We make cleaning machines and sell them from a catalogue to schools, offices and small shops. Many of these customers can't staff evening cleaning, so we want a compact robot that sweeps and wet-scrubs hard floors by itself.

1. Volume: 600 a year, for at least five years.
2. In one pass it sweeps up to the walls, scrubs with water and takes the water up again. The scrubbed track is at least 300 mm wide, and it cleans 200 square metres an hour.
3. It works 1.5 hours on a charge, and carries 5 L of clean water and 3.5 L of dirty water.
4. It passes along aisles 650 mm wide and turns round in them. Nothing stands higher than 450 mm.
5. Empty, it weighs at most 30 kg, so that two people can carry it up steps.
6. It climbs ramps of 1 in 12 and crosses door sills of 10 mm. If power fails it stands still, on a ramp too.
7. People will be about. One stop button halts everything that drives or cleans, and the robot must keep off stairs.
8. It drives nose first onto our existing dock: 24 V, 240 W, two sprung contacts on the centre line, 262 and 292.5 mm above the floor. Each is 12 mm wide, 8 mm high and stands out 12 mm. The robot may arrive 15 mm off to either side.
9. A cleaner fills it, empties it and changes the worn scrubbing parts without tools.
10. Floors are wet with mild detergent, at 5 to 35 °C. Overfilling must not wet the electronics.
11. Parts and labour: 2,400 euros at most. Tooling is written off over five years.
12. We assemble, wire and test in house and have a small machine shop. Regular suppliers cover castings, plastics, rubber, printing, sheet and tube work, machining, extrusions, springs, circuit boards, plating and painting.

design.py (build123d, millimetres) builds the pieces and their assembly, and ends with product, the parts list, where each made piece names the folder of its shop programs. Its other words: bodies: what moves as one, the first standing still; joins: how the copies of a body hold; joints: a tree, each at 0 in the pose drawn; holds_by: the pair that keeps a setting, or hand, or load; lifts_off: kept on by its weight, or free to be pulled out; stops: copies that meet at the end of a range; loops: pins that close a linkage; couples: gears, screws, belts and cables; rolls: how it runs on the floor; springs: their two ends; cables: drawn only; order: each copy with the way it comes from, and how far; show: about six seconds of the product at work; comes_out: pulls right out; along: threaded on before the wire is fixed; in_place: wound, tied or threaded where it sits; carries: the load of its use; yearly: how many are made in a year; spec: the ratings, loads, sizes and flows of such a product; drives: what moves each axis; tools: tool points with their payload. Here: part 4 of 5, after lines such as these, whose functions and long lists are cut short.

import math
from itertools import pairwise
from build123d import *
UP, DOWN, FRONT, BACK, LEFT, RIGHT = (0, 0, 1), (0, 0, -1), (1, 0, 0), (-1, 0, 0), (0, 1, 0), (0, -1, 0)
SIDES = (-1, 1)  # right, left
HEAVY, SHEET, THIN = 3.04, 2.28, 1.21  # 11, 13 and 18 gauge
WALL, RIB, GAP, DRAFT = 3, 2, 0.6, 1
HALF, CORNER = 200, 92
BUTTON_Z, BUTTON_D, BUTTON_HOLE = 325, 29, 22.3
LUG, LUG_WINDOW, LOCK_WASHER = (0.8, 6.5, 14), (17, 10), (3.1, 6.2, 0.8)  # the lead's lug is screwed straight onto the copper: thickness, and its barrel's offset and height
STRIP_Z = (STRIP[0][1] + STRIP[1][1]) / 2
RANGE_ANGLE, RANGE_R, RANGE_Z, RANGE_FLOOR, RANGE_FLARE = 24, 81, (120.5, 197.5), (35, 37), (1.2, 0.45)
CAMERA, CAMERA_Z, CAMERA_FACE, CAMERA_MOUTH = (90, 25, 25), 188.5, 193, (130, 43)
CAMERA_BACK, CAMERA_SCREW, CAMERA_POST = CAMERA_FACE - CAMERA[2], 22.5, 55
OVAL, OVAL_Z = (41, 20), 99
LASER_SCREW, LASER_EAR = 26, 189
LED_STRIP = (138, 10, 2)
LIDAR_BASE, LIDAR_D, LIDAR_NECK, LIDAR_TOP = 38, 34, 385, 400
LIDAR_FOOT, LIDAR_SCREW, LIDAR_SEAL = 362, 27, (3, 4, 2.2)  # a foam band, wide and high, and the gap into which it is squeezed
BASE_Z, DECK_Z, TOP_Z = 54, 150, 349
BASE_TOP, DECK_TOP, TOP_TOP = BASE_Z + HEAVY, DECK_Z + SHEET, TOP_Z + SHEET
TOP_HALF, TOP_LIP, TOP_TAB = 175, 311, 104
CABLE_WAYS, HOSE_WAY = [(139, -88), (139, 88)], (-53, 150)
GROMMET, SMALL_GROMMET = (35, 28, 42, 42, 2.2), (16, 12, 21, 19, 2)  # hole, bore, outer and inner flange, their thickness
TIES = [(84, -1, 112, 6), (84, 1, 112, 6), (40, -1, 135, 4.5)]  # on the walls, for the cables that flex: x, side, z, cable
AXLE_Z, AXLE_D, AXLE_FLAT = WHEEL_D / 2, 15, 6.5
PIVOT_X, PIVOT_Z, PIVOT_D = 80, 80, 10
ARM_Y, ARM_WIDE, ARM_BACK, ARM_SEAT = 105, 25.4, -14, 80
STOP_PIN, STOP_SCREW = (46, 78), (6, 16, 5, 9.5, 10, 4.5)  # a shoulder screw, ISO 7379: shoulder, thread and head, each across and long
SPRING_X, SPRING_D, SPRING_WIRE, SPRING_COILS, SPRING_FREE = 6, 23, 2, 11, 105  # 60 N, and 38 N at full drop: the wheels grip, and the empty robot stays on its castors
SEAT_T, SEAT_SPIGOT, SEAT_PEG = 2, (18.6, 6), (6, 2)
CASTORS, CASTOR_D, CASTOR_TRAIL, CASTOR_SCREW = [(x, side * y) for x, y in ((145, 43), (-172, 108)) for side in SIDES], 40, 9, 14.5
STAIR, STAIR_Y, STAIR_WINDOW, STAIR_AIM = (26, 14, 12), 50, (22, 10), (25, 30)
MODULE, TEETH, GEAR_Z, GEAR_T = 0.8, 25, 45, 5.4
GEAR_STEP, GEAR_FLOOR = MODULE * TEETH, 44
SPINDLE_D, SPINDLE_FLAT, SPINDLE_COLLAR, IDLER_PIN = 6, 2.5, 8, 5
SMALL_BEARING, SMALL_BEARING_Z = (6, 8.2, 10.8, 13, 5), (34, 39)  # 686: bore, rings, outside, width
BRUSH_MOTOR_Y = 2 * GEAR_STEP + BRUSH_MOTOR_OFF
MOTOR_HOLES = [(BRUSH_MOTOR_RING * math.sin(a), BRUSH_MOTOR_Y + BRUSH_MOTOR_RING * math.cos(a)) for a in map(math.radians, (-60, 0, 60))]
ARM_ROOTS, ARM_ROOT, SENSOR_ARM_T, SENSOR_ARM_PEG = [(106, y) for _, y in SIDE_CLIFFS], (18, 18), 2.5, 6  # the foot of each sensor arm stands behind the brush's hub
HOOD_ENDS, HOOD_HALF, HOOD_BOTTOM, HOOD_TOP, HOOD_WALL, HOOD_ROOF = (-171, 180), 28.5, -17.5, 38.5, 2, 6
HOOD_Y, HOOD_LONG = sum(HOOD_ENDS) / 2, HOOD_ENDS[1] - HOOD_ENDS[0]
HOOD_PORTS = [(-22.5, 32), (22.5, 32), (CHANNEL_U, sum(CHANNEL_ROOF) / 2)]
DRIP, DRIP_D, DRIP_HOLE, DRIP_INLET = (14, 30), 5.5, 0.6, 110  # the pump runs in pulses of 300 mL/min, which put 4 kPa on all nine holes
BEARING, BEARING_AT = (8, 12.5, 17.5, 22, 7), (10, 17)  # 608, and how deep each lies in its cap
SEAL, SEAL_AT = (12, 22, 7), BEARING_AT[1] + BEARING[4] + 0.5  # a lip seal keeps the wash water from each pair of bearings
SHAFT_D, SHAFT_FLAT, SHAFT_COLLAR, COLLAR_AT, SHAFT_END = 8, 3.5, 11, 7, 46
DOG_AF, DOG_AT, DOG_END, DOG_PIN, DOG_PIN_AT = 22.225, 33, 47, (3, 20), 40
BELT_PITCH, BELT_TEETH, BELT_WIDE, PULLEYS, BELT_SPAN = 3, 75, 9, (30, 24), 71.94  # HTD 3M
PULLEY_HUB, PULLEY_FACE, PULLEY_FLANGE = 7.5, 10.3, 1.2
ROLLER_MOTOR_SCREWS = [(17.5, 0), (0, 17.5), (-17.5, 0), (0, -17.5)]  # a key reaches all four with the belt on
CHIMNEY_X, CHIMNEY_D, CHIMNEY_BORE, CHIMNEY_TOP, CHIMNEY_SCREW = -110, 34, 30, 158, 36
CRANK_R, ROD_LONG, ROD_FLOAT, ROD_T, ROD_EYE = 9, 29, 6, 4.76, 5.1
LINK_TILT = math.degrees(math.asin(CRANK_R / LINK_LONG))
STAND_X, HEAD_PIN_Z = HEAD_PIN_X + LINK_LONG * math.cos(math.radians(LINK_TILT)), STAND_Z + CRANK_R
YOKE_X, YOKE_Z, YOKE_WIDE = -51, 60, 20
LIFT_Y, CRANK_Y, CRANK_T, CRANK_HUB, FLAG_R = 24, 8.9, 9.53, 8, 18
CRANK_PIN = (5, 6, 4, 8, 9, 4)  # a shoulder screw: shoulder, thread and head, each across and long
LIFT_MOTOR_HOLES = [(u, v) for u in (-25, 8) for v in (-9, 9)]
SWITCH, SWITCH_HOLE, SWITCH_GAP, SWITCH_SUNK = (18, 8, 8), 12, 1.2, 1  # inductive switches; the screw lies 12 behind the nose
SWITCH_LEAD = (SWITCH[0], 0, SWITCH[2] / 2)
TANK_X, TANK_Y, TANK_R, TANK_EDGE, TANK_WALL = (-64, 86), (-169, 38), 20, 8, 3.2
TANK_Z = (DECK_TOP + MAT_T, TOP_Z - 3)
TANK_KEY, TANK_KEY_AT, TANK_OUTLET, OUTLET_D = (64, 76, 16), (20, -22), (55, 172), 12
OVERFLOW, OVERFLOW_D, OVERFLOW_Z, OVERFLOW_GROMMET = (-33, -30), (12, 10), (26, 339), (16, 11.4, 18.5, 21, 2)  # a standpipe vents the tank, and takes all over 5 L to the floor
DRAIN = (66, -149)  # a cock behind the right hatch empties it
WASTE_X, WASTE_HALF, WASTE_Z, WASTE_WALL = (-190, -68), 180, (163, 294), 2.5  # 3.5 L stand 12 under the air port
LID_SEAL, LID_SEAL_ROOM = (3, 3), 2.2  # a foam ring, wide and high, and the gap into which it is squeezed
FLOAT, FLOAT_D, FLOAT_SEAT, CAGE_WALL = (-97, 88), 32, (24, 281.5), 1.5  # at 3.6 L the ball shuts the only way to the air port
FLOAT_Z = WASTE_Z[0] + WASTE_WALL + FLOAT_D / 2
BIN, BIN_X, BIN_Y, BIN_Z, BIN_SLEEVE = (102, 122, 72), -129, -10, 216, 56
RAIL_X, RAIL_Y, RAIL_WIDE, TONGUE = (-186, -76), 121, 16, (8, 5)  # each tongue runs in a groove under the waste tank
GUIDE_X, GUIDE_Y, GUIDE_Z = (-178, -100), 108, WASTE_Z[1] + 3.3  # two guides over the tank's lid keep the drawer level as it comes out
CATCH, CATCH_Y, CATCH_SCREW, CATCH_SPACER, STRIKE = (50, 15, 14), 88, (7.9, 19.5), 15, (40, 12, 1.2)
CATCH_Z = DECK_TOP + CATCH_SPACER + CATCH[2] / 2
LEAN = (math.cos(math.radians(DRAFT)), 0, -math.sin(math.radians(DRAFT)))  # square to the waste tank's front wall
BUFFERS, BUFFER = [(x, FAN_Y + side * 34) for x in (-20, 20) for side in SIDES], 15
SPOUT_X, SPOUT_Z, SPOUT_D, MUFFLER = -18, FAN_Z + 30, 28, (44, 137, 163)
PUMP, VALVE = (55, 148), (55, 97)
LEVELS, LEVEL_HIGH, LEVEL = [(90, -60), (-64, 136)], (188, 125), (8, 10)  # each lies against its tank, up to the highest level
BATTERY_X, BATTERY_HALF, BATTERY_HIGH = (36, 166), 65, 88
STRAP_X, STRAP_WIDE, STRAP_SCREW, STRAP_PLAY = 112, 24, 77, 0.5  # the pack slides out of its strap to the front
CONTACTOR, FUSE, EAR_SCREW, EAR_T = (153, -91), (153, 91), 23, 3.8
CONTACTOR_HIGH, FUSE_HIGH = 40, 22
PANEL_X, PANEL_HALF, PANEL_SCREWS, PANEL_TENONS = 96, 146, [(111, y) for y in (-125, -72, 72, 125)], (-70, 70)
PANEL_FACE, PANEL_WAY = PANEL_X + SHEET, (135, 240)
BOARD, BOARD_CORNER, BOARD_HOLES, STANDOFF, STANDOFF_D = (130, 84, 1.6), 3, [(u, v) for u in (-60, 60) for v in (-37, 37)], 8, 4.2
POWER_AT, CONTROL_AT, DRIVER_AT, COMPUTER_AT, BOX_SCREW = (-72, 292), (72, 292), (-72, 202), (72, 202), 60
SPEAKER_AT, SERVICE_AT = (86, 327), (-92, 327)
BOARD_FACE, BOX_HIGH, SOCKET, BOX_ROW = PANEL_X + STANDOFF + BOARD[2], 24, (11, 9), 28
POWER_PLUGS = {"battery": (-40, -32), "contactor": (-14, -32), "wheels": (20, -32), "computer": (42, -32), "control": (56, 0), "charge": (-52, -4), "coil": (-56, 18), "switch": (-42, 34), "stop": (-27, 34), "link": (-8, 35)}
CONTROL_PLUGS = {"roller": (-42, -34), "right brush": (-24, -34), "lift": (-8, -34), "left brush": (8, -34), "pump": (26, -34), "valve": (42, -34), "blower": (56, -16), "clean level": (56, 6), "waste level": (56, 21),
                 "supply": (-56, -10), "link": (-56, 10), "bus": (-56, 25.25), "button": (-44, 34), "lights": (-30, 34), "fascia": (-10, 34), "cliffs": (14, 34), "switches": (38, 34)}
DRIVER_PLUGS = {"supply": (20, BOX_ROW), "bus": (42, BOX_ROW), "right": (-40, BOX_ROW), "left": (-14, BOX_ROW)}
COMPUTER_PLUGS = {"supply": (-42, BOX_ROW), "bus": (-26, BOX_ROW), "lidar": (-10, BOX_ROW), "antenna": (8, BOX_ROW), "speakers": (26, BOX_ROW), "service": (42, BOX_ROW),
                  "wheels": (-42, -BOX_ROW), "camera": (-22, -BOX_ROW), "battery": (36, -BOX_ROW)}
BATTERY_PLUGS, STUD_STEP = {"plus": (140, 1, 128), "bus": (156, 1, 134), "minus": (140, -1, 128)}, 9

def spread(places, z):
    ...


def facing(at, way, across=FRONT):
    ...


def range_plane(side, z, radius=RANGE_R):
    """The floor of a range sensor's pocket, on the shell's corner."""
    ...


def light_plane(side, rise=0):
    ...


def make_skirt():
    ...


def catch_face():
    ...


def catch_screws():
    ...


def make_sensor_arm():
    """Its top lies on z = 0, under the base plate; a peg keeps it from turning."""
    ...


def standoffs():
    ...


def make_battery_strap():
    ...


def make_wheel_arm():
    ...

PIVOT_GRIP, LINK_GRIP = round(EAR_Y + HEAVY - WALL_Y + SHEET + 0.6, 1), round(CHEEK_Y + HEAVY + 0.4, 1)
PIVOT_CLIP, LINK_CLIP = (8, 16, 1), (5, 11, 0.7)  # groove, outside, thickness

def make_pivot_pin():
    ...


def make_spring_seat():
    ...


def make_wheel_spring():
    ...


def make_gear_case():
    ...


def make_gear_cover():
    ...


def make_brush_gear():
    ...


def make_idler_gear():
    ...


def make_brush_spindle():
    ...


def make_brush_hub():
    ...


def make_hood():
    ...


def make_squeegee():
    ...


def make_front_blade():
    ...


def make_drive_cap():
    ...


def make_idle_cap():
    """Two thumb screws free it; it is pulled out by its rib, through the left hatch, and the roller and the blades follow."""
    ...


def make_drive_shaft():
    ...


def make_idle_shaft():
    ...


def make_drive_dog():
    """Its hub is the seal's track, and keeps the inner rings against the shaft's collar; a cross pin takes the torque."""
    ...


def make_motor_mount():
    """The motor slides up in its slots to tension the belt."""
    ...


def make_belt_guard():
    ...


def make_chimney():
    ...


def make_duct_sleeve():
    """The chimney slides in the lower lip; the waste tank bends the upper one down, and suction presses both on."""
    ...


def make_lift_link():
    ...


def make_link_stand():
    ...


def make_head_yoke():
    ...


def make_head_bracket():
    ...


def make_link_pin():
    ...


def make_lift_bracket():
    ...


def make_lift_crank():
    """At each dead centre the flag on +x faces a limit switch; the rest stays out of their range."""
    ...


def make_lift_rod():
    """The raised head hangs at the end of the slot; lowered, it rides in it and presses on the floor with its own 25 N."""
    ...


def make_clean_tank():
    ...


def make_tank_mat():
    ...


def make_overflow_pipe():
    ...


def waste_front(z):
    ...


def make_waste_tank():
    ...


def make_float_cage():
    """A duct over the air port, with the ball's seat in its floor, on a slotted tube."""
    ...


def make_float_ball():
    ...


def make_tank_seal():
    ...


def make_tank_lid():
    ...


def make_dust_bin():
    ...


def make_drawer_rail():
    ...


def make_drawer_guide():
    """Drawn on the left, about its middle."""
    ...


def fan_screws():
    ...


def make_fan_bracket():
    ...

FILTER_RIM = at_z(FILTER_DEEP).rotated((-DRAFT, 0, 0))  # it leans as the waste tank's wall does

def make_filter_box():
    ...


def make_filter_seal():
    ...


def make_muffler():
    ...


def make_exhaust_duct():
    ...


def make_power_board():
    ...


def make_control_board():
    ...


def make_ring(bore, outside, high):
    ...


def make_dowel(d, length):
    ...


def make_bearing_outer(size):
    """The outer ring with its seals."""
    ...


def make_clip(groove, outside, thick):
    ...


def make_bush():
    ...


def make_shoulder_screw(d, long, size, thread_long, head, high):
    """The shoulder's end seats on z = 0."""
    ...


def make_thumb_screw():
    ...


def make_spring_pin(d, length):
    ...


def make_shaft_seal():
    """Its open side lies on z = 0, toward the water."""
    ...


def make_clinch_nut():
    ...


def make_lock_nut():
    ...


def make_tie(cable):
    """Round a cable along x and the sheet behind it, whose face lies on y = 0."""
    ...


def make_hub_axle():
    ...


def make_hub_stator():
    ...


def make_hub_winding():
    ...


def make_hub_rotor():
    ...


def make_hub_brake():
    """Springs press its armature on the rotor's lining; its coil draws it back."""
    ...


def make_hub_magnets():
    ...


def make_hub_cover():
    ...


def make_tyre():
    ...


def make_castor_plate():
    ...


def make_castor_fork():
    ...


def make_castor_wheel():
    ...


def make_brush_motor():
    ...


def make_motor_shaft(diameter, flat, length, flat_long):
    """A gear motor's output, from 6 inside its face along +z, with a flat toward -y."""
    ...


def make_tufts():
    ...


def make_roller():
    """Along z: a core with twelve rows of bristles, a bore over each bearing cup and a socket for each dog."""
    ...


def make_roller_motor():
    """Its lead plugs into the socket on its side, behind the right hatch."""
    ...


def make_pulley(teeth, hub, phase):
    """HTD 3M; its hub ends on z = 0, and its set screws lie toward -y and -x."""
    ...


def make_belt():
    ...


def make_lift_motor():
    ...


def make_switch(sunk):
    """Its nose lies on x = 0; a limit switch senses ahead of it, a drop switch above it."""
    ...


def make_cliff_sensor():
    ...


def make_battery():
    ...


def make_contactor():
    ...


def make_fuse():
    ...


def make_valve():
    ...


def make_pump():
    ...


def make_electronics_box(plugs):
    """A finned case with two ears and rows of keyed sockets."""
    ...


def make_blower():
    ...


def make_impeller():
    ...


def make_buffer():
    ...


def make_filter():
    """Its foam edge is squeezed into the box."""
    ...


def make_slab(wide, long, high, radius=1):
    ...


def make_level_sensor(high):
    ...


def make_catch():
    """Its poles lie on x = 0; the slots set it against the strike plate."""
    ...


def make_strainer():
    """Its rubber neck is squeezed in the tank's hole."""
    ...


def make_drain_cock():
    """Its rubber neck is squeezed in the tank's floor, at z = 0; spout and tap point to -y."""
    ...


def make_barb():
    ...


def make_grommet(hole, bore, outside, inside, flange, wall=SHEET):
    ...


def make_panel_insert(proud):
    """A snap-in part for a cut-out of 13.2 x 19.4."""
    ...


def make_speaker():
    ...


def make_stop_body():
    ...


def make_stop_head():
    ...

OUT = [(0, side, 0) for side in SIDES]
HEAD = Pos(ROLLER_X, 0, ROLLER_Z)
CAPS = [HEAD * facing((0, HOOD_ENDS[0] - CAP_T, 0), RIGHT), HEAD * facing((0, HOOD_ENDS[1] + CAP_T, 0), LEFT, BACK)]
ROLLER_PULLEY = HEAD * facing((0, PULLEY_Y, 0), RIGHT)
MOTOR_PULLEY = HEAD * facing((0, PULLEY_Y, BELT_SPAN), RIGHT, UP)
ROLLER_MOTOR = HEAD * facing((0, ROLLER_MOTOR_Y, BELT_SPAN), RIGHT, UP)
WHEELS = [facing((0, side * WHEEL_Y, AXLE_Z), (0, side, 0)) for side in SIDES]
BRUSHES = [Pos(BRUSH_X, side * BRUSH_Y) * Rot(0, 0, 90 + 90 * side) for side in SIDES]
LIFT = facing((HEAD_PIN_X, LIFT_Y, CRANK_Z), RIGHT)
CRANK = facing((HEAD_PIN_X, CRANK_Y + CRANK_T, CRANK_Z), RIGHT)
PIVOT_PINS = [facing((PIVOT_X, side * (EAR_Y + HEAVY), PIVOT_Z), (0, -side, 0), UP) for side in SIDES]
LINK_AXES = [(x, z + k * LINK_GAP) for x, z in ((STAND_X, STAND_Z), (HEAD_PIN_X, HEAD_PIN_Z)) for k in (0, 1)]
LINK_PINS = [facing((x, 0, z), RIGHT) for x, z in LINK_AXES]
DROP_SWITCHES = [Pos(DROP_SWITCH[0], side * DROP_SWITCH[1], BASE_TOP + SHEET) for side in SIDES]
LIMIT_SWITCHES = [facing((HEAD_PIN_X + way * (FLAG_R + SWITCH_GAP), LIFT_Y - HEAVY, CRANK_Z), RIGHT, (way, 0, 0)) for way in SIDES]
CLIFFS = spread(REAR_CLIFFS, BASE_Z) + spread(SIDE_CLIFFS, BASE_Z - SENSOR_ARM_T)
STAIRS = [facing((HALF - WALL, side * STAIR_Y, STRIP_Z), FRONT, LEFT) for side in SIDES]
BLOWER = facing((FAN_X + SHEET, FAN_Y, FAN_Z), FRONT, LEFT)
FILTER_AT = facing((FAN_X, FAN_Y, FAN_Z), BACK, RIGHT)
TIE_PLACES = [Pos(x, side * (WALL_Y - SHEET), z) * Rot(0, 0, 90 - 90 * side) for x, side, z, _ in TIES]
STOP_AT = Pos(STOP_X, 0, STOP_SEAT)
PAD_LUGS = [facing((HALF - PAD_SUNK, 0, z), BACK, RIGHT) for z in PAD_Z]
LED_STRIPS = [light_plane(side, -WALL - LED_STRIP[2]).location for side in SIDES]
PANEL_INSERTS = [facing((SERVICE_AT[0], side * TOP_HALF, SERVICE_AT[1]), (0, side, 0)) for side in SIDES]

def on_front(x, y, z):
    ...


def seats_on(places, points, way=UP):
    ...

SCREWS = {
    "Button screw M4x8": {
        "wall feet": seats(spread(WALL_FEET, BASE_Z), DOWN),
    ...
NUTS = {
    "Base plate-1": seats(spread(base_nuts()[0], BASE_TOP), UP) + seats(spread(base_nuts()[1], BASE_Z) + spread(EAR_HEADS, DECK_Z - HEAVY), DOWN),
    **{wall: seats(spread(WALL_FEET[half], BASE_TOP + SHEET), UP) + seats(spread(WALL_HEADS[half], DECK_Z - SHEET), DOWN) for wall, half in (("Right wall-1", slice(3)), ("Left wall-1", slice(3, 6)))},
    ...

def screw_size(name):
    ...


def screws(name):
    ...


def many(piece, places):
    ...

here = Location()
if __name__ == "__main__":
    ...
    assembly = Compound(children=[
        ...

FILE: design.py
        STOP_AT * make_stop_body(),  # Stop button-1
        STOP_AT * make_stop_head(),  # Stop head-1
        STOP_AT * Pos(0, 0, -WALL - 4) * make_ring(16, 21, 4),  # Stop nut-1
        here * make_skirt(),  # Skirt-1
        *many(make_wheel_arm(), [Pos(0, side * ARM_Y) for side in SIDES]),  # Wheel arm
        *many(make_bush(), [facing((PIVOT_X, side * ARM_Y + way * ARM_WIDE / 2, PIVOT_Z), (0, way, 0)) for side in SIDES for way in SIDES]),  # Bush
        *many(make_pivot_pin(), PIVOT_PINS),  # Pivot pin
        *many(make_clip(*PIVOT_CLIP), [pin * Pos(0, 0, PIVOT_GRIP) * Rot(0, 0, 180) for pin in PIVOT_PINS]),  # Pivot clip
        *many(make_shoulder_screw(*STOP_SCREW), [facing((STOP_PIN[0], side * (ARM_Y - ARM_WIDE / 2), STOP_PIN[1]), (0, -side, 0)) for side in SIDES]),  # Stop pin
        *many(make_spring_seat(), [facing((SPRING_X, side * ARM_Y, z), way) for z, way in ((ARM_SEAT, UP), (DECK_Z, DOWN)) for side in SIDES]),  # Spring seat
        *many(make_wheel_spring(), [Pos(SPRING_X, side * ARM_Y, ARM_SEAT + SEAT_T) for side in SIDES]),  # Wheel spring
        *many(make_hub_axle(), WHEELS),  # Hub axle
        *many(make_hub_stator(), WHEELS),  # Hub stator
        *many(make_hub_winding(), WHEELS),  # Hub winding
        *many(make_ring(17, 54, 1.6), [wheel * Pos(0, 0, 15.4) for wheel in WHEELS]),  # Hub encoder
        *many(make_hub_brake(), WHEELS),  # Hub brake
        *many(make_ring(35, 55, 1.5), [wheel * Pos(0, 0, 35.5) for wheel in WHEELS]),  # Hub brake lining
        *many(make_hub_rotor(), WHEELS),  # Hub rotor
        *many(make_hub_magnets(), WHEELS),  # Hub magnets
        *many(make_hub_cover(), WHEELS),  # Hub cover
        *many(make_ring(17.04, 26, 5), [wheel * Pos(0, 0, z) for wheel in WHEELS for z in (2.5, 31)]),  # Hub bearing
        *many(make_tyre(), WHEELS),  # Tyre
        *many(make_castor_plate(), [Pos(at) for at in CASTORS]),  # Castor plate
        *many(make_castor_fork(), [Pos(at) for at in CASTORS]),  # Castor fork
        *many(make_castor_wheel(), [facing((x - CASTOR_TRAIL, y, CASTOR_D / 2), LEFT) for x, y in CASTORS]),  # Castor wheel
        *many(make_switch(0), DROP_SWITCHES),  # Drop switch
        *many(make_switch(SWITCH_SUNK), LIMIT_SWITCHES),  # Limit switch
        *many(make_cliff_sensor(), [Pos(at) for at in CLIFFS]),  # Cliff sensor
        *many(make_sensor_arm(), [Pos(x, y, BASE_Z) for x, y in ARM_ROOTS]),  # Sensor arm
        *many(make_brush_motor(), BRUSHES),  # Brush motor
        *many(make_motor_shaft(6, SPINDLE_FLAT, 21, 14.8), [brush * facing((0, 2 * GEAR_STEP, BASE_TOP), DOWN, BACK) for brush in BRUSHES]),  # Brush motor shaft
        *many(make_gear_case(), BRUSHES),  # Gear case
        *many(make_gear_cover(), BRUSHES),  # Gear cover
        *many(make_brush_gear(), [brush * Pos(0, y, GEAR_Z) for y in (0, 2 * GEAR_STEP) for brush in BRUSHES]),  # Brush gear
        *many(make_idler_gear(), [brush * Pos(0, GEAR_STEP, GEAR_Z) for brush in BRUSHES]),  # Idler gear
        *many(make_brush_spindle(), BRUSHES),  # Brush spindle
        *many(make_ring(*SMALL_BEARING[:2], SMALL_BEARING[4]), [brush * Pos(0, 0, z) for brush in BRUSHES for z in SMALL_BEARING_Z]),  # Spindle bearing inner
        *many(make_bearing_outer(SMALL_BEARING), [brush * Pos(0, 0, z) for brush in BRUSHES for z in SMALL_BEARING_Z]),  # Spindle bearing outer
        *many(make_brush_hub(), BRUSHES),  # Brush hub
        *many(make_tufts(), BRUSHES),  # Bristles
        HEAD * make_hood(),  # Hood-1
        CAPS[0] * make_drive_cap(),  # Drive cap-1
        CAPS[1] * make_idle_cap(),  # Idle cap-1
        *many(make_thumb_screw(), seats_on(CAPS[1:], spread(HOOD_PORTS[:2], 0))),  # Thumb screw
        *many(make_shaft_seal(), [cap * Pos(0, 0, -SEAL_AT - SEAL[2]) for cap in CAPS]),  # Shaft seal
        *many(make_ring(*BEARING[:2], BEARING[4]), [cap * Pos(0, 0, -deep - BEARING[4]) for cap in CAPS for deep in BEARING_AT]),  # Roller bearing inner
        *many(make_bearing_outer(BEARING), [cap * Pos(0, 0, -deep - BEARING[4]) for cap in CAPS for deep in BEARING_AT]),  # Roller bearing outer
        CAPS[0] * make_drive_shaft(),  # Drive shaft-1
        CAPS[1] * make_idle_shaft(),  # Idle shaft-1
        *many(make_drive_dog(), CAPS),  # Drive dog
        *many(make_spring_pin(*DOG_PIN), [cap * facing((0, 0, -DOG_PIN_AT), LEFT) for cap in CAPS]),  # Dog pin
        HEAD * facing((0, HOOD_Y, 0), RIGHT) * make_roller(),  # Roller-1
        HEAD * make_motor_mount(),  # Motor mount-1
        ROLLER_MOTOR * make_roller_motor(),  # Roller motor-1
        ROLLER_MOTOR * make_motor_shaft(SHAFT_D, 3, 22, 16),  # Roller motor shaft-1
        ROLLER_PULLEY * make_pulley(PULLEYS[0], 20, 0),  # Roller pulley-1
        MOTOR_PULLEY * make_pulley(PULLEYS[1], 16, 180 / PULLEYS[1]),  # Motor pulley-1
        ROLLER_PULLEY * Pos(0, 0, PULLEY_HUB + PULLEY_FLANGE + (PULLEY_FACE - BELT_WIDE) / 2) * make_belt(),  # Belt-1
        CAPS[0] * make_belt_guard(),  # Belt guard-1
        HEAD * make_squeegee(),  # Squeegee-1
        HEAD * make_front_blade(),  # Front blade-1
        here * make_chimney(),  # Chimney-1
        HEAD * Pos(DRIP[0], DRIP_INLET, HOOD_TOP) * make_barb(),  # Drip inlet-1
        *many(make_dowel(DRIP_D + 0.8, 8), [HEAD * facing((DRIP[0], y, DRIP[1]), way) for y, way in zip(HOOD_ENDS, (LEFT, RIGHT))]),  # Drip plug
        here * make_head_bracket(),  # Head bracket-1
        Pos(YOKE_X, 0) * make_head_yoke(),  # Head yoke-1
        Pos(STAND_X, 0) * make_link_stand(),  # Link stand-1
        *many(make_lift_link(), [Pos(x, 0, z) * Rot(0, LINK_TILT, 0) for x, z in LINK_AXES[:2]]),  # Lift link
        *many(make_link_pin(), LINK_PINS),  # Link pin
        *many(make_clip(*LINK_CLIP), [facing((x, side * LINK_GRIP, z), (0, side, 0), BACK) for x, z in LINK_AXES for side in SIDES]),  # Link clip
        here * make_lift_bracket(),  # Lift bracket-1
        LIFT * make_lift_motor(),  # Lift motor-1
        LIFT * Rot(0, 0, -90) * make_motor_shaft(6, 2.5, 14, 11),  # Lift motor shaft-1
        CRANK * make_lift_crank(),  # Lift crank-1
        CRANK * Pos(0, CRANK_R, CRANK_T) * make_shoulder_screw(*CRANK_PIN),  # Crank pin-1
        CRANK * Pos(0, CRANK_R, CRANK_T + 0.6) * make_lift_rod(),  # Lift rod-1
        Pos(CHIMNEY_X, 0) * make_duct_sleeve(),  # Duct sleeve-1
        here * make_clean_tank(),  # Clean tank-1
        Pos(0, 0, DECK_TOP) * make_tank_mat(),  # Tank mat-1
        facing((TANK_OUTLET[0], TANK_Y[1], TANK_OUTLET[1]), LEFT) * make_strainer(),  # Strainer-1
        Pos(*OVERFLOW, OVERFLOW_Z[0]) * make_overflow_pipe(),  # Overflow pipe-1
        Pos(*OVERFLOW, TANK_Z[0]) * make_grommet(*OVERFLOW_GROMMET, TANK_WALL),  # Tank grommet-1
        Pos(*DRAIN, TANK_Z[0]) * make_drain_cock(),  # Drain cock-1
        Pos(*VALVE, DECK_TOP) * make_valve(),  # Water valve-1
        Pos(*PUMP, DECK_TOP) * make_pump(),  # Water pump-1
        Pos(*LEVELS[0], DECK_TOP) * make_level_sensor(LEVEL_HIGH[0]),  # Clean level sensor-1
        Pos(*LEVELS[1], DECK_TOP) * make_level_sensor(LEVEL_HIGH[1]),  # Waste level sensor-1
        here * make_waste_tank(),  # Waste tank-1
        Pos(0, 0, WASTE_Z[1] - LID_SEAL[1]) * make_tank_seal(),  # Tank seal-1
        Pos(0, 0, WASTE_Z[1]) * make_tank_lid(),  # Tank lid-1
        Pos(BIN_X, BIN_Y, BIN_Z) * make_dust_bin(),  # Dust bin-1
        here * make_float_cage(),  # Float cage-1
        Pos(*FLOAT, FLOAT_Z) * make_float_ball(),  # Float ball-1
        *many(make_drawer_rail(), [Pos(sum(RAIL_X) / 2, side * RAIL_Y, DECK_TOP) for side in SIDES]),  # Drawer rail
        *many(make_drawer_guide(), [Pos(sum(GUIDE_X) / 2, 0) * Rot(0, 0, 90 - 90 * side) for side in SIDES]),  # Drawer guide
        *many(make_ring(3, 6, CATCH_SPACER), [Pos(x, y, DECK_TOP) for x, y in catch_screws()]),  # Spacer
        Pos(catch_face(), CATCH_Y, DECK_TOP + CATCH_SPACER) * make_catch(),  # Drawer catch-1
        facing((waste_front(CATCH_Z), CATCH_Y, CATCH_Z), LEAN, LEFT) * make_slab(*STRIKE, 2),  # Strike plate-1
        *many(make_buffer(), [Pos(x, y, DECK_TOP) for x, y in BUFFERS]),  # Rubber mount
        here * make_fan_bracket(),  # Fan bracket-1
        *many(make_lock_nut(), [Pos(x, y, DECK_TOP + BUFFER + SHEET) for x, y in BUFFERS]),  # Lock nut
        BLOWER * make_blower(),  # Blower-1
        BLOWER * make_impeller(),  # Impeller-1
        facing((SPOUT_X, MUFFLER[1], SPOUT_Z), LEFT) * make_muffler(),  # Muffler-1
        here * make_exhaust_duct(),  # Exhaust duct-1
        FILTER_AT * make_filter_box(),  # Filter box-1
        FILTER_AT * Pos(0, 0, 6) * make_filter(),  # Filter-1
        FILTER_AT * FILTER_RIM.location * make_filter_seal(),  # Filter seal-1
        Pos(0, 0, BASE_TOP) * make_battery(),  # Battery-1
        Pos(STRAP_X, 0) * make_battery_strap(),  # Battery strap-1
        Pos(*CONTACTOR, BASE_TOP) * make_contactor(),  # Contactor-1
        Pos(*FUSE, BASE_TOP) * make_fuse(),  # Main fuse-1
        *many(make_grommet(*GROMMET), [Pos(x, y, DECK_Z) for x, y in CABLE_WAYS]),  # Grommet
        *many(make_grommet(*SMALL_GROMMET), [Pos(*HOSE_WAY, DECK_Z), on_front(PANEL_X, *PANEL_WAY)]),  # Small grommet
        *many(make_tie(TIES[0][3]), TIE_PLACES[:2]),  # Wheel cable tie
        TIE_PLACES[2] * make_tie(TIES[2][3]),  # Roller cable tie-1
        *many(make_ring(3, STANDOFF_D, STANDOFF), [on_front(PANEL_X, y, z) for y, z in standoffs()]),  # Standoff
        on_front(PANEL_X + STANDOFF, *POWER_AT) * make_power_board(),  # Power board-1
        on_front(PANEL_X + STANDOFF, *CONTROL_AT) * make_control_board(),  # Control board-1
        on_front(PANEL_FACE, *DRIVER_AT) * make_electronics_box(DRIVER_PLUGS),  # Wheel driver-1
        on_front(PANEL_FACE, *COMPUTER_AT) * make_electronics_box(COMPUTER_PLUGS),  # Computer-1
        *many(make_speaker(), [facing((SPEAKER_AT[0], side * TOP_HALF, SPEAKER_AT[1]), (0, side, 0)) for side in SIDES]),  # Speaker
        PANEL_INSERTS[0] * make_panel_insert(3),  # Main switch-1
        PANEL_INSERTS[1] * make_panel_insert(-8),  # Service socket-1

        *many(make_clinch_nut(), [seat for places in NUTS.values() for seat in places]),  # Clinch nut
        *screws("Button screw M4x8"),  # Button screw M4x8
        *screws("Button screw M4x10"),  # Button screw M4x10
        *screws("Button screw M5x12"),  # Button screw M5x12
        *screws("Button screw M3x6"),  # Button screw M3x6
        *screws("Button screw M3x8"),  # Button screw M3x8
        *screws("Button screw M3x10"),  # Button screw M3x10
        *screws("Cap screw M3x12"),  # Cap screw M3x12
        *screws("Cap screw M3x14"),  # Cap screw M3x14
        *screws("Cap screw M3x16"),  # Cap screw M3x16
        *screws("Tapping screw 2.9x9.5"),  # Tapping screw 2.9x9.5
        *screws("Tapping screw 3.5x9.5"),  # Tapping screw 3.5x9.5
        *screws("Tapping screw 3.5x13"),  # Tapping screw 3.5x13
        *screws("Set screw M5x8"),  # Set screw M5x8
        *screws("Set screw M4x5"),  # Set screw M4x5
        *screws("Set screw M4x4"),  # Set screw M4x4
    ])

def copies(name, *numbers):
    return [f"{name}-{n}" for n in numbers]


def ones(*names):
    return [f"{name}-1" for name in names]


def each(number, *names):
    return [f"{name}-{number}" for name in names]


def fixing(job, part=slice(None)):
    """The screws of a job, as (name, seat, length)."""
    name = next(name for name, jobs in SCREWS.items() if job in jobs)
    listed = [(key, seat) for key, seats_of_job in SCREWS[name].items() for seat in seats_of_job]
    return [(f"{name}-{n}", seat, screw_size(name)[2]) for n, (key, seat) in enumerate(listed, 1) if key == job][part]


def screwed(*jobs, part=slice(None)):
    return [name for job in jobs for name, _, _ in fixing(job, part)]


def way_of(place):
    return tuple(round(n, 4) + 0.0 for n in Plane(place).z_dir)


def put(names, way=None, travel=30):
    return {"put": [names] if isinstance(names, str) else names, **({"from": list(way), "travel": travel} if way else {})}


def drive_in(job, part=slice(None)):
    listed = fixing(job, part)
    return [put([name for name, seat, _ in listed if way_of(seat) == way], way, listed[0][2] + 2) for way in dict.fromkeys(way_of(seat) for _, seat, _ in listed)]


def group(name, steps, way, travel):
    return [{"group": name, "steps": steps}, put(f"@{name}", way, travel)]


def nuts(sheet):
    """The clinch nuts of a sheet, as (name, seat)."""
    listed = [(holder, seat) for holder, places in NUTS.items() for seat in places]
    return [(f"Clinch nut-{n}", seat) for n, (holder, seat) in enumerate(listed, 1) if holder == sheet]


def with_nuts(sheet):
    listed = nuts(sheet)
    return [put(sheet), *[put([name for name, seat in listed if way_of(seat) == way], way, 4) for way in dict.fromkeys(way_of(seat) for _, seat in listed)]]


def made(name, material, finish, **more):
    return {name: {"folder": name.lower().replace(" ", "_"), "material": material, "finish": finish, **more}}


def bought(name, unit, material, finish, grams, **more):
    return {name: {"bought": unit, "material": material, "finish": finish, "grams": grams, **more}}


def thread(d, pitch, start, run, male=False):
    return {"male": male, "d": d, "pitch": pitch, "from": list(start), "to": [*start[:2], start[2] + run]}


def hub_threads(radius):
    return [{**thread(4, 0.7, (4 * x, 4 * y, PULLEY_HUB / 2), 0), "to": [radius * x, radius * y, PULLEY_HUB / 2]} for x, y, _ in (RIGHT, BACK)]


def hinge(name, on, at, axis, **more):
    return {"name": name, "type": "hinge", "on": on, "moves": name, "at": list(at), "axis": list(axis), **more}


WHITE, BLACK, CHARCOAL, POWDER = "#e4e4e9 plastic", "#1d1d20 plastic", "#303036 plastic", "#26262a paint"
STEEL, PLATE_STEEL = "steel DC01", "mild steel S235"  # cold-rolled sheet, and hot-rolled plate
HUB_MOTOR = "brushless hub motor 130 mm, 24 V 80 W, 2.5 N m, spring-applied brake 1.5 N m, Hall sensors and 1024-line encoder, lip seal"
CASTOR = "swivel castor 40 x 15 polyurethane, plate 38 x 38, 25 kg"
BRUSH_MOTOR = "sealed spur gear motor 37 mm, 24 V 10 W, 100 rpm, 0.35 N m, D shaft with a 15 mm flat"
ROLLER_DRIVE = "planetary gear motor 42 mm, 24 V 60 W, 14 to 1, 420 rpm, 0.8 N m, sealed socket"
LIFT_MOTOR = "sealed self-locking worm gear motor 24 V 4 W, 10 rpm, 1 N m, D shaft 6 mm"
BLOWER_UNIT = "brushless vacuum motor with impeller and driver, wet-rated, 24 V 100 W"
LIDAR = "2D lidar with its scan motor, 360 degrees, 12 m, 5 V 1 W"
STOP_UNIT = "emergency stop button 16 mm, 27 mm head, twist release, 2 NC"
BUTTON_UNIT = "panel push button 22 mm, momentary, flush, white"
CASTOR_NAMES = list(zip((1, 2, 3, 4), CASTORS, [f"{side} {end} castor" for end in ("front", "rear") for side in ("right", "left")]))
PAIRS = list(zip((1, 2), SIDES, ("right", "left")))
HALVES = {1: slice(0, 2), 2: slice(2, 4)}
STAIR_SENSORS = ("Right stair sensor", "Left stair sensor")


def hub_fixed(n):
    return each(n, "Hub axle", "Hub stator", "Hub winding", "Hub encoder", "Hub brake")


def hub_turning(n):
    return each(n, "Hub rotor", "Hub magnets", "Hub brake lining", "Hub cover", "Tyre") + copies("Hub bearing", 2 * n - 1, 2 * n)


def castor(n):
    return each(n, "Castor plate", "Castor fork", "Castor wheel")


def roller_end(n):
    """An end cap with its bearings, shaft, seal and dog."""
    out, inward = OUT[n - 1], OUT[2 - n]
    bearings = [put(each(k, "Roller bearing inner", "Roller bearing outer"), inward, 40) for k in (2 * n - 1, 2 * n)]
    if n == 1:
        steps = [put("Drive cap-1"), *bearings, *group("drive shaft", [put("Drive shaft-1"), put("Roller pulley-1", out, 22), *drive_in("roller pulley")], out, 50)]
    else:
        steps = [put("Idle cap-1"), *group("idle shaft", [put("Idle shaft-1"), *bearings], inward, 30)]
    return [*steps, put(f"Shaft seal-{n}", inward, 26), put(f"Drive dog-{n}", inward, 26), put(f"Dog pin-{n}", UP, 24)]


def wheel_module(n, side, name):
    out = (0, side, 0)
    steps = [put(f"Wheel arm-{n}"), put(f"Bush-{2 * n - 1}", RIGHT, 12), put(f"Bush-{2 * n}", LEFT, 12), put(hub_fixed(n) + hub_turning(n), out, 30), *drive_in("axles", HALVES[n])]
    return [*group(f"{name} wheel module", steps, UP, 120), put(f"Pivot pin-{n}", out, 42), put(f"Pivot clip-{n}", UP, 14), {"put": [f"Stop pin-{n}"], "path": [[0, -side * 40, 0], [0, 0, 90]]}]


def link_pin(n):
    return [put(f"Link pin-{n}", LEFT, 132), put(copies("Link clip", 2 * n - 1, 2 * n), FRONT, 12)]


def brush_drive(n, name):
    steps = [put(f"Gear case-{n}"), *[put(each(k, "Spindle bearing inner", "Spindle bearing outer"), UP, 22) for k in (2 * n - 1, 2 * n)], put(f"Brush spindle-{n}", UP, 28), put(f"Brush gear-{n}", UP, 10),
             put(f"Idler gear-{n}", UP, 10)]
    return [put(each(n, "Brush motor", "Brush motor shaft"), UP, 25), put(f"Gear cover-{n}", DOWN, 22), put(f"Brush gear-{n + 2}", DOWN, 18), *group(f"{name} gear arm", steps, DOWN, 25)]


HEAD_STEPS = [
    put("Hood-1"), put("Drip plug-1", RIGHT, 10), put("Drip plug-2", LEFT, 10), put("Drip inlet-1", UP, 6), put("Chimney-1", UP, 10), *drive_in("chimney"), put("Head bracket-1", FRONT, 10), *drive_in("head bracket"),
    put("Motor mount-1", UP, 10), *drive_in("motor mount"), put(ones("Roller motor", "Roller motor shaft"), LEFT, 25), *drive_in("roller motor"),
    *group("drive end", roller_end(1), RIGHT, 50), *drive_in("drive cap"), put(ones("Roller", "Squeegee", "Front blade"), LEFT, 360),
    *group("idle end", roller_end(2), LEFT, 50), put(copies("Thumb screw", 1, 2), LEFT, 14),
    put("Motor pulley-1", RIGHT, 20), *drive_in("motor pulley"),
    {"put": ["Belt-1"], "in_place": "wound"},  # it goes on with the motor's pulley, and the motor is then slid up to tension it
    put("Belt guard-1", RIGHT, 18), *drive_in("guard")]
LIFT_STEPS = [
    *with_nuts("Lift bracket-1"), put(ones("Lift motor", "Lift motor shaft"), LEFT, 26), *drive_in("lift motor"), put("Lift crank-1", RIGHT, 12), *drive_in("crank"),
    put(copies("Limit switch", 1, 2), RIGHT, 12), *drive_in("limit switches")]
DECK_STEPS = [
    *with_nuts("Deck-1"), put(copies("Post", 1, 2, 3, 4), UP), *drive_in("post feet"), put(copies("Drawer rail", 1, 2), UP), *drive_in("rails"),
    put(ones("Clean level sensor", "Waste level sensor") + copies("Spacer", 1, 2), UP), *drive_in("levels and spacers"), put("Drawer catch-1", UP, 10), *drive_in("catch"),
    put("Duct sleeve-1", UP, 25), put(copies("Grommet", 1, 2) + ["Small grommet-1"], UP, 8),
    *group("tail", with_nuts("Tail bracket-1"), DOWN, 30), *drive_in("tail"), put(castor(3), DOWN), put(castor(4), DOWN), *drive_in("rear castors"),
    put(copies("Cliff sensor", 1, 2), DOWN), *drive_in("rear cliffs"),
    *group("lift drive", LIFT_STEPS, DOWN, 30), *drive_in("lift bracket")]
PANEL_STEPS = [*with_nuts("Board panel-1"), put(copies("Standoff", *range(1, 9)), BACK, 10), put("Small grommet-2", FRONT, 8)]
TOP_STEPS = [
    *with_nuts("Top frame-1"), *[put([f"Grip-{n}", f"Speaker-{n}", insert], (0, side, 0), 20) for (n, side, _), insert in zip(PAIRS, ones("Main switch", "Service socket"))], *drive_in("grips"),
    *[step for n, _, name in PAIRS for step in group(f"{name} guide", with_nuts(f"Drawer guide-{n}"), DOWN, 10)], *drive_in("guides")]
FASCIA_STEPS = [
    put("Fascia-1"), put(ones("Camera bezel", "Oval window"), FRONT, 40), *drive_in("bezel"), *group("camera", [put("Depth camera-1"), put("Camera plate-1", BACK, 10), *drive_in("camera")], BACK, 35), *drive_in("camera plate"),
    put("Line laser-1", BACK, 15), *drive_in("laser"),
    *[put(copies("Range sensor", 2 * n - 1, 2 * n), [-k for k in way_of(range_plane(side, 0).location)], 15) for n, side, _ in PAIRS]]
FRONT_STEPS = [
    put("Front shell-1"), put(copies("Charging pad", 1, 2) + ones("Low strip", "Power button"), FRONT, 25), *drive_in("pads"), put("Power button nut-1", BACK, 22),
    put(copies("Ring lug", 1, 2), BACK, 10), put(copies("Lock washer", 1, 2), BACK, 20), *drive_in("pad lugs"), put(ones("Dock receiver", "Antenna", *STAIR_SENSORS), BACK, 15),
    *group("fascia", FASCIA_STEPS, BACK, 220), *drive_in("fascia")]
LID_STEPS = [
    put("Lid-1"), *group("lidar", [put(ones("Lidar base", "Lidar head")), put("Lidar seal-1", UP, 32)], DOWN, 55), *drive_in("lidar"), put(ones("Stop button", "Stop head"), UP, 42), put("Stop nut-1", DOWN, 30),
    *[put(f"Light bar-{n}", way_of(light_plane(side).location), 8) for n, side, _ in PAIRS], *[put(f"LED strip-{n}", [-k for k in way_of(light_plane(side).location)], 30) for n, side, _ in PAIRS]]
TANK_STEPS = [put("Clean tank-1"), put("Strainer-1", LEFT, 32), put("Tank grommet-1", DOWN, 8), put("Overflow pipe-1", DOWN, 190)]
DRAWER_STEPS = [
    put("Waste tank-1"), put("Rear door-1", BACK, 100), put("Strike plate-1", FRONT, 8), put("Float ball-1", UP, 130), put("Float cage-1", UP, 130), *drive_in("float cage"),
    put("Dust bin-1", UP, 85), *group("tank lid", [put("Tank lid-1"), put("Tank seal-1", DOWN, 8)], UP, 15)]


# Where cables end: place, way out, straight length within the plug, and body

def terminal(place, way, straight=1, body="frame"):
    return Vector(place), Vector(way), straight, body


def on_board(board, plugs, x, straight):
    """Sockets by name; a shift along the socket picks its pin."""
    return lambda name, shift=0: terminal((x, board[0] + plugs[name][0] + shift, board[1] + plugs[name][1]), FRONT, straight)


power, control = on_board(POWER_AT, POWER_PLUGS, BOARD_FACE, 14), on_board(CONTROL_AT, CONTROL_PLUGS, BOARD_FACE, 12)
driver, computer = on_board(DRIVER_AT, DRIVER_PLUGS, PANEL_FACE + BOX_HIGH, 1), on_board(COMPUTER_AT, COMPUTER_PLUGS, PANEL_FACE + BOX_HIGH, 1)


def battery(name):
    x, side, z = BATTERY_PLUGS[name]
    return terminal((x, side * (BATTERY_HALF + 2), z), (0, side, 0))


def stud(unit, high, end):
    return terminal((unit[0] + end * STUD_STEP, unit[1], BASE_TOP + high + 6), UP)


def on_part(place, point, way, body="frame"):
    return terminal((place * Pos(point)).position, (place * Pos(way)).position - place.position, body=body)


def range_lead(side, z, end):
    return on_part(range_plane(side, z, RANGE_R - 2.5).location, (0, end * 9, -10), DOWN)


def tied(n):
    """The straight run of a cable through its tie."""
    cable_d = TIES[n][3]
    middle = (TIE_PLACES[n] * Pos(0, -cable_d / 2, 0)).position
    return [middle + Vector(way * (2 + 3.4 * cable_d), 0, 0) for way in SIDES]


def cable(d, finish, start, end, *corners):
    """Straight runs between corners that are bent to over three diameters; the first bend moves with the start."""
    (first, out, lead, body), (last, back, tail, _), radius = start, end, 3.4 * d
    stubs = [min(straight + radius, (last - first).length / 2.2) for straight in (lead, tail)]
    points, through = [first, first + out * stubs[0], *map(Vector, corners), last + back * stubs[1], last], [(body, first, out)]
    for k, (a, b, c) in enumerate(zip(points, points[1:], points[2:])):
        into, onward = (b - a).normalized(), (c - b).normalized()
        reach = radius * math.tan(math.radians(into.get_angle(onward)) / 2)
        if reach > 0.2:
            through += [(body if k == 0 else "frame", b - into * reach, into), (body if k == 0 else "frame", b + onward * reach, onward)]
    through.append(("frame", last, -back))
    return {"d": d, "finish": finish, "through": [[on, [round(n, 2) for n in at], [round(n, 3) for n in way]] for on, at, way in through]}


RED, DARK, GREY, BLUE, HOSE = "red rubber", "black rubber", "grey rubber", "blue rubber", "#d8e4ea rubber"

# The harness. Each lead of the front shell and of the lid has a service loop, and is plugged in while its cover stands 150 off
CABLES = [
    # Supply and stop circuit
    cable(5, RED, battery("plus"), stud(FUSE, FUSE_HIGH, -1)),
    cable(5, RED, stud(FUSE, FUSE_HIGH, 1), power("battery", 3.6), (139, 92, 149), (125, 16, 230), (135, -82, 247)),
    cable(5, RED, stud(CONTACTOR, CONTACTOR_HIGH, 1), power("contactor", -3.6), (147, -88, 143), (156, -73, 238)),
    cable(5, RED, stud(CONTACTOR, CONTACTOR_HIGH, -1), power("contactor", 3.6), (135, -93, 204), (155, -147, 193), (180, -112, 275)),
    cable(5, DARK, battery("minus"), power("battery", -3.6), (133, -90, 146), (137, -85, 208)),
    cable(6, DARK, power("wheels"), driver("supply"), (164, -59, 264), (191, -41, 267), (167, -12, 237)),
    cable(6, DARK, power("control"), control("supply"), (167, -21, 297), (158, 27, 277)),
    cable(4, DARK, power("computer"), computer("supply"), (143, 19, 236)),
    cable(3.5, GREY, power("link"), control("link"), (140, -30, 318)),
    cable(3.5, RED, on_part(PAD_LUGS[1], (LUG[1], 0, LUG[2]), UP), power("charge", 2.5), (166, -25, 339), (167, -150, 338), (161, -159, 294)),
    cable(3.5, DARK, on_part(PAD_LUGS[0], (LUG[1], 0, LUG[2]), UP), power("charge", -2.5), (160, -15, 205), (160, -125, 190), (160, -135, 260)),
    cable(3, DARK, terminal((CONTACTOR[0] - 17, CONTACTOR[1], BASE_TOP + 28), BACK), power("coil"), (123, -92, 103), (133, -97, 158), (134, -131, 286)),
    cable(4, RED, on_part(STOP_AT, (0, 0, -30), DOWN), power("stop"), (-126, -54, 323), (-112, -57, 356), (-71, -46, 357), (-59, 38, 358), (-25, 39, 356), (-20, -71, 357), (125, -83, 361), (138, -93, 344)),
    cable(3, DARK, on_part(PANEL_INSERTS[0], (0, 0, -12), DOWN), power("switch"), (-89, -152, 310), (-84, -163, 304), (-75, -172, 303), (70, -173, 307), (115, -140, 320), (127, -134, 322), (131, -128, 323)),
    cable(2.5, GREY, terminal((HALF - 22, 0, BUTTON_Z), BACK), control("button"), (165, 119, 336), (140, 127, 326)),
    # Motors, pump and valve
    cable(6, DARK, terminal((0, -ARM_Y + ARM_WIDE / 2 - 4, AXLE_Z), LEFT, 2, "right arm"), driver("right"), (10, -71, 112), *tied(0), (114, -78, 138), (143, -80, 147), (144, -80, 217)),
    cable(6, DARK, terminal((0, ARM_Y - ARM_WIDE / 2 + 4, AXLE_Z), RIGHT, 2, "left arm"), driver("left"), (10, 71, 112), *tied(1), (144, 84, 159), (144, -3, 170)),
    cable(4.5, DARK, on_part(ROLLER_MOTOR, (0, -26, -84), RIGHT, "head"), control("roller"), (-11, -67, 135), *tied(2), (80, -76, 135), (126, -92, 138), (133, -80, 155)),
    cable(3, DARK, on_part(BRUSHES[0], (11, BRUSH_MOTOR_Y, BASE_TOP + 55), UP), control("right brush"), (142, -100, 145), (165, -75, 180), (136, -10, 213)),
    cable(3, DARK, on_part(BRUSHES[1], (11, BRUSH_MOTOR_Y, BASE_TOP + 55), UP), control("left brush"), (134, 98, 146)),
    cable(3, DARK, on_part(LIFT, (-56, 0, -25.7), DOWN), control("lift"), (130, 86, 144)),
    cable(4.5, DARK, on_part(BLOWER, (14, 0, 82), UP), control("blower"), (90, 132, 240), (118, 136, 239), (133, 134, 253)),
    cable(3, DARK, terminal((*PUMP, DECK_TOP + 82), UP), control("pump"), (119, 128, 243), (151, 117, 242)),
    cable(3, DARK, terminal((VALVE[0] + 10, VALVE[1], DECK_TOP + 45), FRONT), control("valve"), (87, 138, 242), (125, 138, 231), (130, 122, 230)),
    # Data
    cable(3, BLUE, computer("bus"), control("bus"), (132, 19, 302)),
    cable(3, BLUE, computer("wheels"), driver("bus"), (134, 17, 185), (121, -13, 204), (133, -24, 216)),
    cable(3, BLUE, battery("bus"), computer("battery")),
    cable(3.5, BLUE, terminal((CAMERA_BACK, 0, CAMERA_Z), BACK), computer("camera"), (155, 59, 215), (154, 125, 204), (162, 115, 173)),
    cable(3, BLUE, terminal((10, LIDAR_BASE / 2, LIDAR_FOOT + 3), LEFT), computer("lidar"), (12, 110, 357), (45, 115, 357), (50, 35, 357), (130, 44, 357), (134, 59, 247)),
    cable(3.5, BLUE, on_part(PANEL_INSERTS[1], (0, 0, -12), DOWN), computer("service"), (2, 147, 318), (54, 162, 289), (135, 138, 222)),
    cable(1.5, DARK, terminal((HALF - WALL - 1, 45, BUTTON_Z), BACK), computer("antenna"), (170, 155, 325), (160, 160, 235)),
    cable(2.5, GREY, terminal((SPEAKER_AT[0] + 10, -TOP_HALF - 4, SPEAKER_AT[1]), FRONT), computer("speakers", -2), (121, -158, 324), (143, 82, 239)),
    cable(2.5, GREY, terminal((SPEAKER_AT[0] + 10, TOP_HALF + 4, SPEAKER_AT[1]), FRONT), computer("speakers", 2), (117, 163, 302), (135, 108, 239)),
    # Sensors and lights
    cable(2, GREY, range_lead(-1, RANGE_Z[1], 1), control("fascia", -5), (150, -150, 200), (150, -150, 315), (150, -60, 343)),
    cable(2, GREY, range_lead(1, RANGE_Z[1], 1), control("fascia", 5), (180, 7, 236), (181, 26, 308)),
    cable(2, GREY, range_lead(-1, RANGE_Z[0], 1), range_lead(-1, RANGE_Z[1], -1)),
    cable(2, GREY, range_lead(1, RANGE_Z[0], 1), range_lead(1, RANGE_Z[1], -1)),
    cable(3.5, GREY, terminal((LASER_EAR - 7, 12, OVAL_Z + 9), UP), control("fascia"), (175, 75, 160), (172, 118, 232), (163, 16, 267)),
    cable(3.5, GREY, terminal((LASER_EAR, 0, STRIP_Z + 7), UP), terminal((LASER_EAR, 0, OVAL_Z - 9), DOWN)),
    *[cable(2, GREY, on_part(place, (-side * STAIR[0] / 2, 0, -6), (-side, 0, 0)), terminal((HALF - WALL - 6, side * 22, STRIP_Z), (0, side, 0))) for side, place in zip(SIDES, STAIRS)],
    cable(2, GREY, terminal(CLIFFS[0], UP, 4), control("cliffs", -1.25), (-160, -45, 110), (-125, -40, 136), (-20, -48, 140), (30, -76, 142), (132, -84, 138), (148, -84, 180), (150, 60, 310)),
    cable(2, GREY, terminal(CLIFFS[1], UP, 4), control("cliffs", 1.25), (-155, 58, 115), (-60, 72, 135), (138, 82, 135), (143, 87, 165)),
    cable(2, GREY, terminal(CLIFFS[2], UP, 4), control("cliffs", -3.75), (105, -168, 80), (120, -115, 128), (135, -98, 143), (155, -87, 171), (149, 46, 293)),
    cable(2, GREY, terminal(CLIFFS[3], UP, 4), control("cliffs", 3.75), (105, 168, 80), (120, 115, 128), (138, 97, 146), (134, 94, 315)),
    cable(2, GREY, on_part(DROP_SWITCHES[0], SWITCH_LEAD, FRONT), control("switches", -3.75), (148, -82, 153), (156, 78, 301)),
    cable(2, GREY, on_part(DROP_SWITCHES[1], SWITCH_LEAD, FRONT), control("switches", 3.75), (132, 88, 89)),
    cable(2, GREY, on_part(LIMIT_SWITCHES[0], SWITCH_LEAD, FRONT), control("switches", -1.25), (-102, 29, 93), (-70, 58, 117), (135, 77, 140), (145, 83, 155), (139, 98, 271)),
    cable(2, GREY, on_part(LIMIT_SWITCHES[1], SWITCH_LEAD, FRONT), control("switches", 1.25), (43, 75, 124), (135, 74, 132), (150, 91, 137), (149, 95, 304)),
    cable(2, GREY, terminal((LEVELS[0][0], LEVELS[0][1] + LEVEL[1] / 2, DECK_TOP + LEVEL_HIGH[0] - 6), LEFT), control("clean level"), (91, 145, 289), (98, 150, 290), (124, 140, 294)),
    cable(2, GREY, terminal((*LEVELS[1], DECK_TOP + LEVEL_HIGH[1]), UP), control("waste level"), (-25, 145, 305), (114, 149, 310), (125, 139, 311)),
    cable(2, GREY, on_part(LED_STRIPS[0], (LED_STRIP[0] / 2, 0, 0.8), FRONT), control("lights", -1.5), (85, -150, 358), (5, -150, 356), (5, -115, 356), (125, -100, 357), (134, 33, 338)),
    cable(2, GREY, on_part(LED_STRIPS[1], (LED_STRIP[0] / 2, 0, 0.8), FRONT), control("lights", 1.5), (85, 160, 358), (5, 160, 356), (5, 142, 356), (100, 140, 356), (128, 78, 355)),
    # Water: tank, valve, pump, drip bar
    cable(7, HOSE, terminal((TANK_OUTLET[0], TANK_Y[1] + 13, TANK_OUTLET[1]), LEFT), terminal((VALVE[0], VALVE[1] - 19, TANK_OUTLET[1]), RIGHT)),
    cable(7, HOSE, terminal((VALVE[0], VALVE[1] + 19, TANK_OUTLET[1]), LEFT), terminal((PUMP[0], PUMP[1] - 23, TANK_OUTLET[1]), RIGHT)),
    cable(7, HOSE, on_part(HEAD, (DRIP[0], DRIP_INLET, HOOD_TOP + 13), UP, "head"), terminal((PUMP[0] - 24, PUMP[1] + 8, DECK_TOP + 38), BACK), (-55, 150, 135), (-50, 150, 190)),
]


product = {
    "name": "Compact commercial cleaning robot",
    "yearly": 600,
    "pieces": {
        **made("Front shell", "ABS", WHITE), **made("Rear shell", "ABS", WHITE), **made("Rear door", "ABS", WHITE), **made("Right hatch", "ABS", WHITE), **made("Left hatch", "ABS", WHITE),
        **made("Grip", "PC-ABS", WHITE), **made("Port flap", "ABS", WHITE), **made("Fascia", "PC-ABS", CHARCOAL), **made("Camera bezel", "PC-ABS", "#242428 plastic"), **made("Lid", "ABS", "#242428 plastic"),
        **made("Skirt", "ABS", "#38383c plastic"), **made("Skirt panel", "ABS", "#38383c plastic"), **made("Sensor arm", "ABS", "#0e0e12 plastic"),
        **made("Light bar", "acrylic", "#80f8f4 plastic"), **made("Oval window", "acrylic", "#08080a plastic"), **made("Low strip", "acrylic", BLACK),
        **made("Fill port", "silicone", "#2c2c2e rubber"), **made("Charging pad", "copper", "#d2ab9c copper"), **made("Camera plate", STEEL, POWDER),
        **{k: v for name in ("Base plate", "Right wall", "Left wall", "Deck", "Tail bracket", "Top frame", "Board panel", "Battery strap", "Fan bracket", "Gear cover", "Drawer guide") for k, v in made(name, STEEL, POWDER).items()},
        **{k: v for name in ("Link stand", "Lift link", "Lift bracket", "Head yoke", "Head bracket", "Motor mount") for k, v in made(name, STEEL, "zinc steel").items()},
        **made("Lift crank", PLATE_STEEL, "zinc steel"), **made("Lift rod", PLATE_STEEL, "zinc steel"),
        **{k: v for name in ("Pivot pin", "Link pin", "Brush spindle", "Drive shaft", "Idle shaft", "Drive dog") for k, v in made(name, "stainless steel 303", "stainless steel").items()},
        **made("Post", "aluminium 6061-T6", "aluminium"), **made("Wheel arm", "aluminium 6061-T6", "aluminium"), **made("Hood", "aluminium 6063-T6", "black anodised aluminium"),
        **made("Spring seat", "acetal (POM)", "white plastic"), **made("Wheel spring", "spring steel", "zinc steel"),
        **made("Gear case", "PA6-GF30", BLACK), **made("Brush gear", "acetal (POM)", "white plastic"), **made("Idler gear", "acetal (POM)", "white plastic"), **made("Brush hub", "PA6-GF30", "#4a4a4e plastic"),
        **made("Drive cap", "PBT-GF30", BLACK), **made("Idle cap", "PBT-GF30", BLACK), **made("Belt guard", "PA12", BLACK), **made("Chimney", "PA12", "grey plastic"), **made("Duct sleeve", "rubber EPDM", "black rubber"),
        **made("Squeegee", "rubber NR", "#8a2a22 rubber"), **made("Front blade", "rubber NR", "black rubber"),
        **made("Clean tank", "HDPE", "#cfe0ee plastic"), **made("Tank mat", "rubber EPDM", "black rubber"), **made("Waste tank", "ABS", "#8d9299 plastic"), **made("Tank lid", "ABS", "#5c6168 plastic"),
        **made("Tank seal", "foam", "black foam"), **made("Dust bin", "ABS", "clear"), **made("Drawer rail", "acetal (POM)", "white plastic"),
        **made("Float cage", "PA12", "white plastic"), **made("Exhaust duct", "ABS", "grey plastic"), **made("Overflow pipe", "PVC", "grey plastic"), **made("Lidar seal", "foam", "black foam"),
        **made("Filter box", "ABS", "grey plastic"), **made("Filter seal", "foam", "black foam"), **made("Muffler", "foam", "dark grey foam"),
        **made("Power board", "FR4", "green"), **made("Control board", "FR4", "green"),
        **bought("Hub axle", HUB_MOTOR, "steel", "steel", 210), **bought("Hub stator", HUB_MOTOR, "electrical steel", "grey steel", 490), **bought("Hub winding", HUB_MOTOR, "copper", "copper", 330),
        **bought("Hub encoder", HUB_MOTOR, "FR4", "green plastic", 8), **bought("Hub rotor", HUB_MOTOR, "steel", "black paint", 570), **bought("Hub magnets", HUB_MOTOR, "neodymium", "nickel", 130),
        **bought("Hub cover", HUB_MOTOR, "aluminium", "black paint", 75), **bought("Hub bearing", HUB_MOTOR, "steel", "steel", 9), **bought("Tyre", HUB_MOTOR, "rubber", "black rubber", 185),
        **bought("Hub brake", HUB_MOTOR, "steel", "black steel", 135), **bought("Hub brake lining", HUB_MOTOR, "friction material", "brown plastic", 4),
        **bought("Castor plate", CASTOR, "steel", "zinc steel", 42), **bought("Castor fork", CASTOR, "steel", "zinc steel", 35), **bought("Castor wheel", CASTOR, "polyurethane", "dark grey plastic", 22),
        **bought("Brush motor", BRUSH_MOTOR, "steel", "zinc steel", 158, threads=[thread(3, 0.5, p, 3.5) for p in spread(MOTOR_HOLES, BASE_TOP)]), **bought("Brush motor shaft", BRUSH_MOTOR, "steel", "steel", 7),
        **bought("Roller motor", ROLLER_DRIVE, "steel", "zinc steel", 630, threads=[thread(4, 0.7, p, -8) for p in spread(ROLLER_MOTOR_SCREWS, 0)]),
        **bought("Roller motor shaft", ROLLER_DRIVE, "steel", "steel", 12),
        **bought("Lift motor", LIFT_MOTOR, "zinc alloy", "zinc alloy", 147, threads=[thread(3, 0.5, p, -5) for p in spread(LIFT_MOTOR_HOLES, 0)]), **bought("Lift motor shaft", LIFT_MOTOR, "steel", "steel", 4),
        **bought("Blower", BLOWER_UNIT, "PBT and steel", "black plastic", 560, threads=[thread(4, 0.7, p, 7) for p in spread(fan_screws(), 0)]), **bought("Impeller", BLOWER_UNIT, "aluminium", "aluminium", 45),
        **bought("Lidar base", LIDAR, "PC", "#101012 plastic", 32), **bought("Lidar head", LIDAR, "PC", "#18181b plastic", 15),
        **bought("Stop button", STOP_UNIT, "PA6", "black plastic", 10, threads=[thread(16, 1, (0, 0, -0.5), -13, True)]), **bought("Stop head", STOP_UNIT, "PA6", "#e05a6a plastic", 6),
        **bought("Stop nut", "panel nut M16 x 1", "PA6", "grey plastic", 1.5, threads=[thread(16, 1, (0, 0, 0), 4)]),
        **bought("Power button", BUTTON_UNIT, "PC", WHITE, 12, threads=[thread(22, 1, (0, 0, -0.5), -11, True)]), **bought("Power button nut", "panel nut M22 x 1", "PA6", "grey plastic", 2, threads=[thread(22, 1, (0, 0, 0), 3)]),
        **bought("Roller pulley", "timing pulley HTD 3M, 30 teeth, 9 mm belt, bore 8", "aluminium", "aluminium", 24, threads=hub_threads(10)),
        **bought("Motor pulley", "timing pulley HTD 3M, 24 teeth, 9 mm belt, bore 8", "aluminium", "aluminium", 14, threads=hub_threads(8)),
        **bought("Belt", "timing belt round-tooth 3 mm, 9 wide, endless, 225 long, 75 teeth", "rubber", "black rubber", 4.4, flexible=True),
        **bought("Roller", "scrubbing roller brush 50 x 350, nylon bristles on a polypropylene core, hexagon sockets", "PP", "#2f5f9e plastic", 330),
        **{f"Roller bearing {ring}": {"bought": "BEARING 608", "material": "stainless steel", "finish": "stainless steel"} for ring in ("inner", "outer")},  # S608-2RS: stainless and sealed
        **bought("Shaft seal", "rotary shaft seal 12 x 22 x 7, type A, nbr, stainless spring", "rubber", "black rubber", 4.1),
        **bought("Dog pin", "slotted spring pin ISO 8752 3 x 20, heavy duty, stainless", "stainless spring steel 301", "stainless steel", 0.66, flexible=True),
        **bought("Thumb screw", "knurled thumb screw M4 x 12, with collar, head 16 x 9.5", "stainless steel 303", "stainless steel", 8.7, threads=[thread(4, 0.7, (0, 0, 0), -12, True)]),
        **bought("Bristles", "side brush bristle disc 228 mm, 32 nylon tufts", "PA6", "#3c3c40 plastic", 30),
        **bought("Battery", "lithium battery pack 24 V 20 Ah, 28 cells 21700, with protection board, thermistor and CAN", "ABS and cells", "#27476e plastic", 3300),
        **bought("Contactor", "DC contactor 24 V coil, 50 A", "PA6", "black plastic", 150), **bought("Main fuse", "bolt-down fuse 30 A 32 V in its holder", "PA6", "black plastic", 35),
        **bought("Wheel driver", "dual brushless servo driver 24 V, 2 x 15 A peak, two brake outputs, CAN", "aluminium", "black anodised aluminium", 280),
        **bought("Computer", "fanless Linux computer 12 V 15 W with Wi-Fi, CAN and inertial unit", "aluminium", "aluminium", 260),
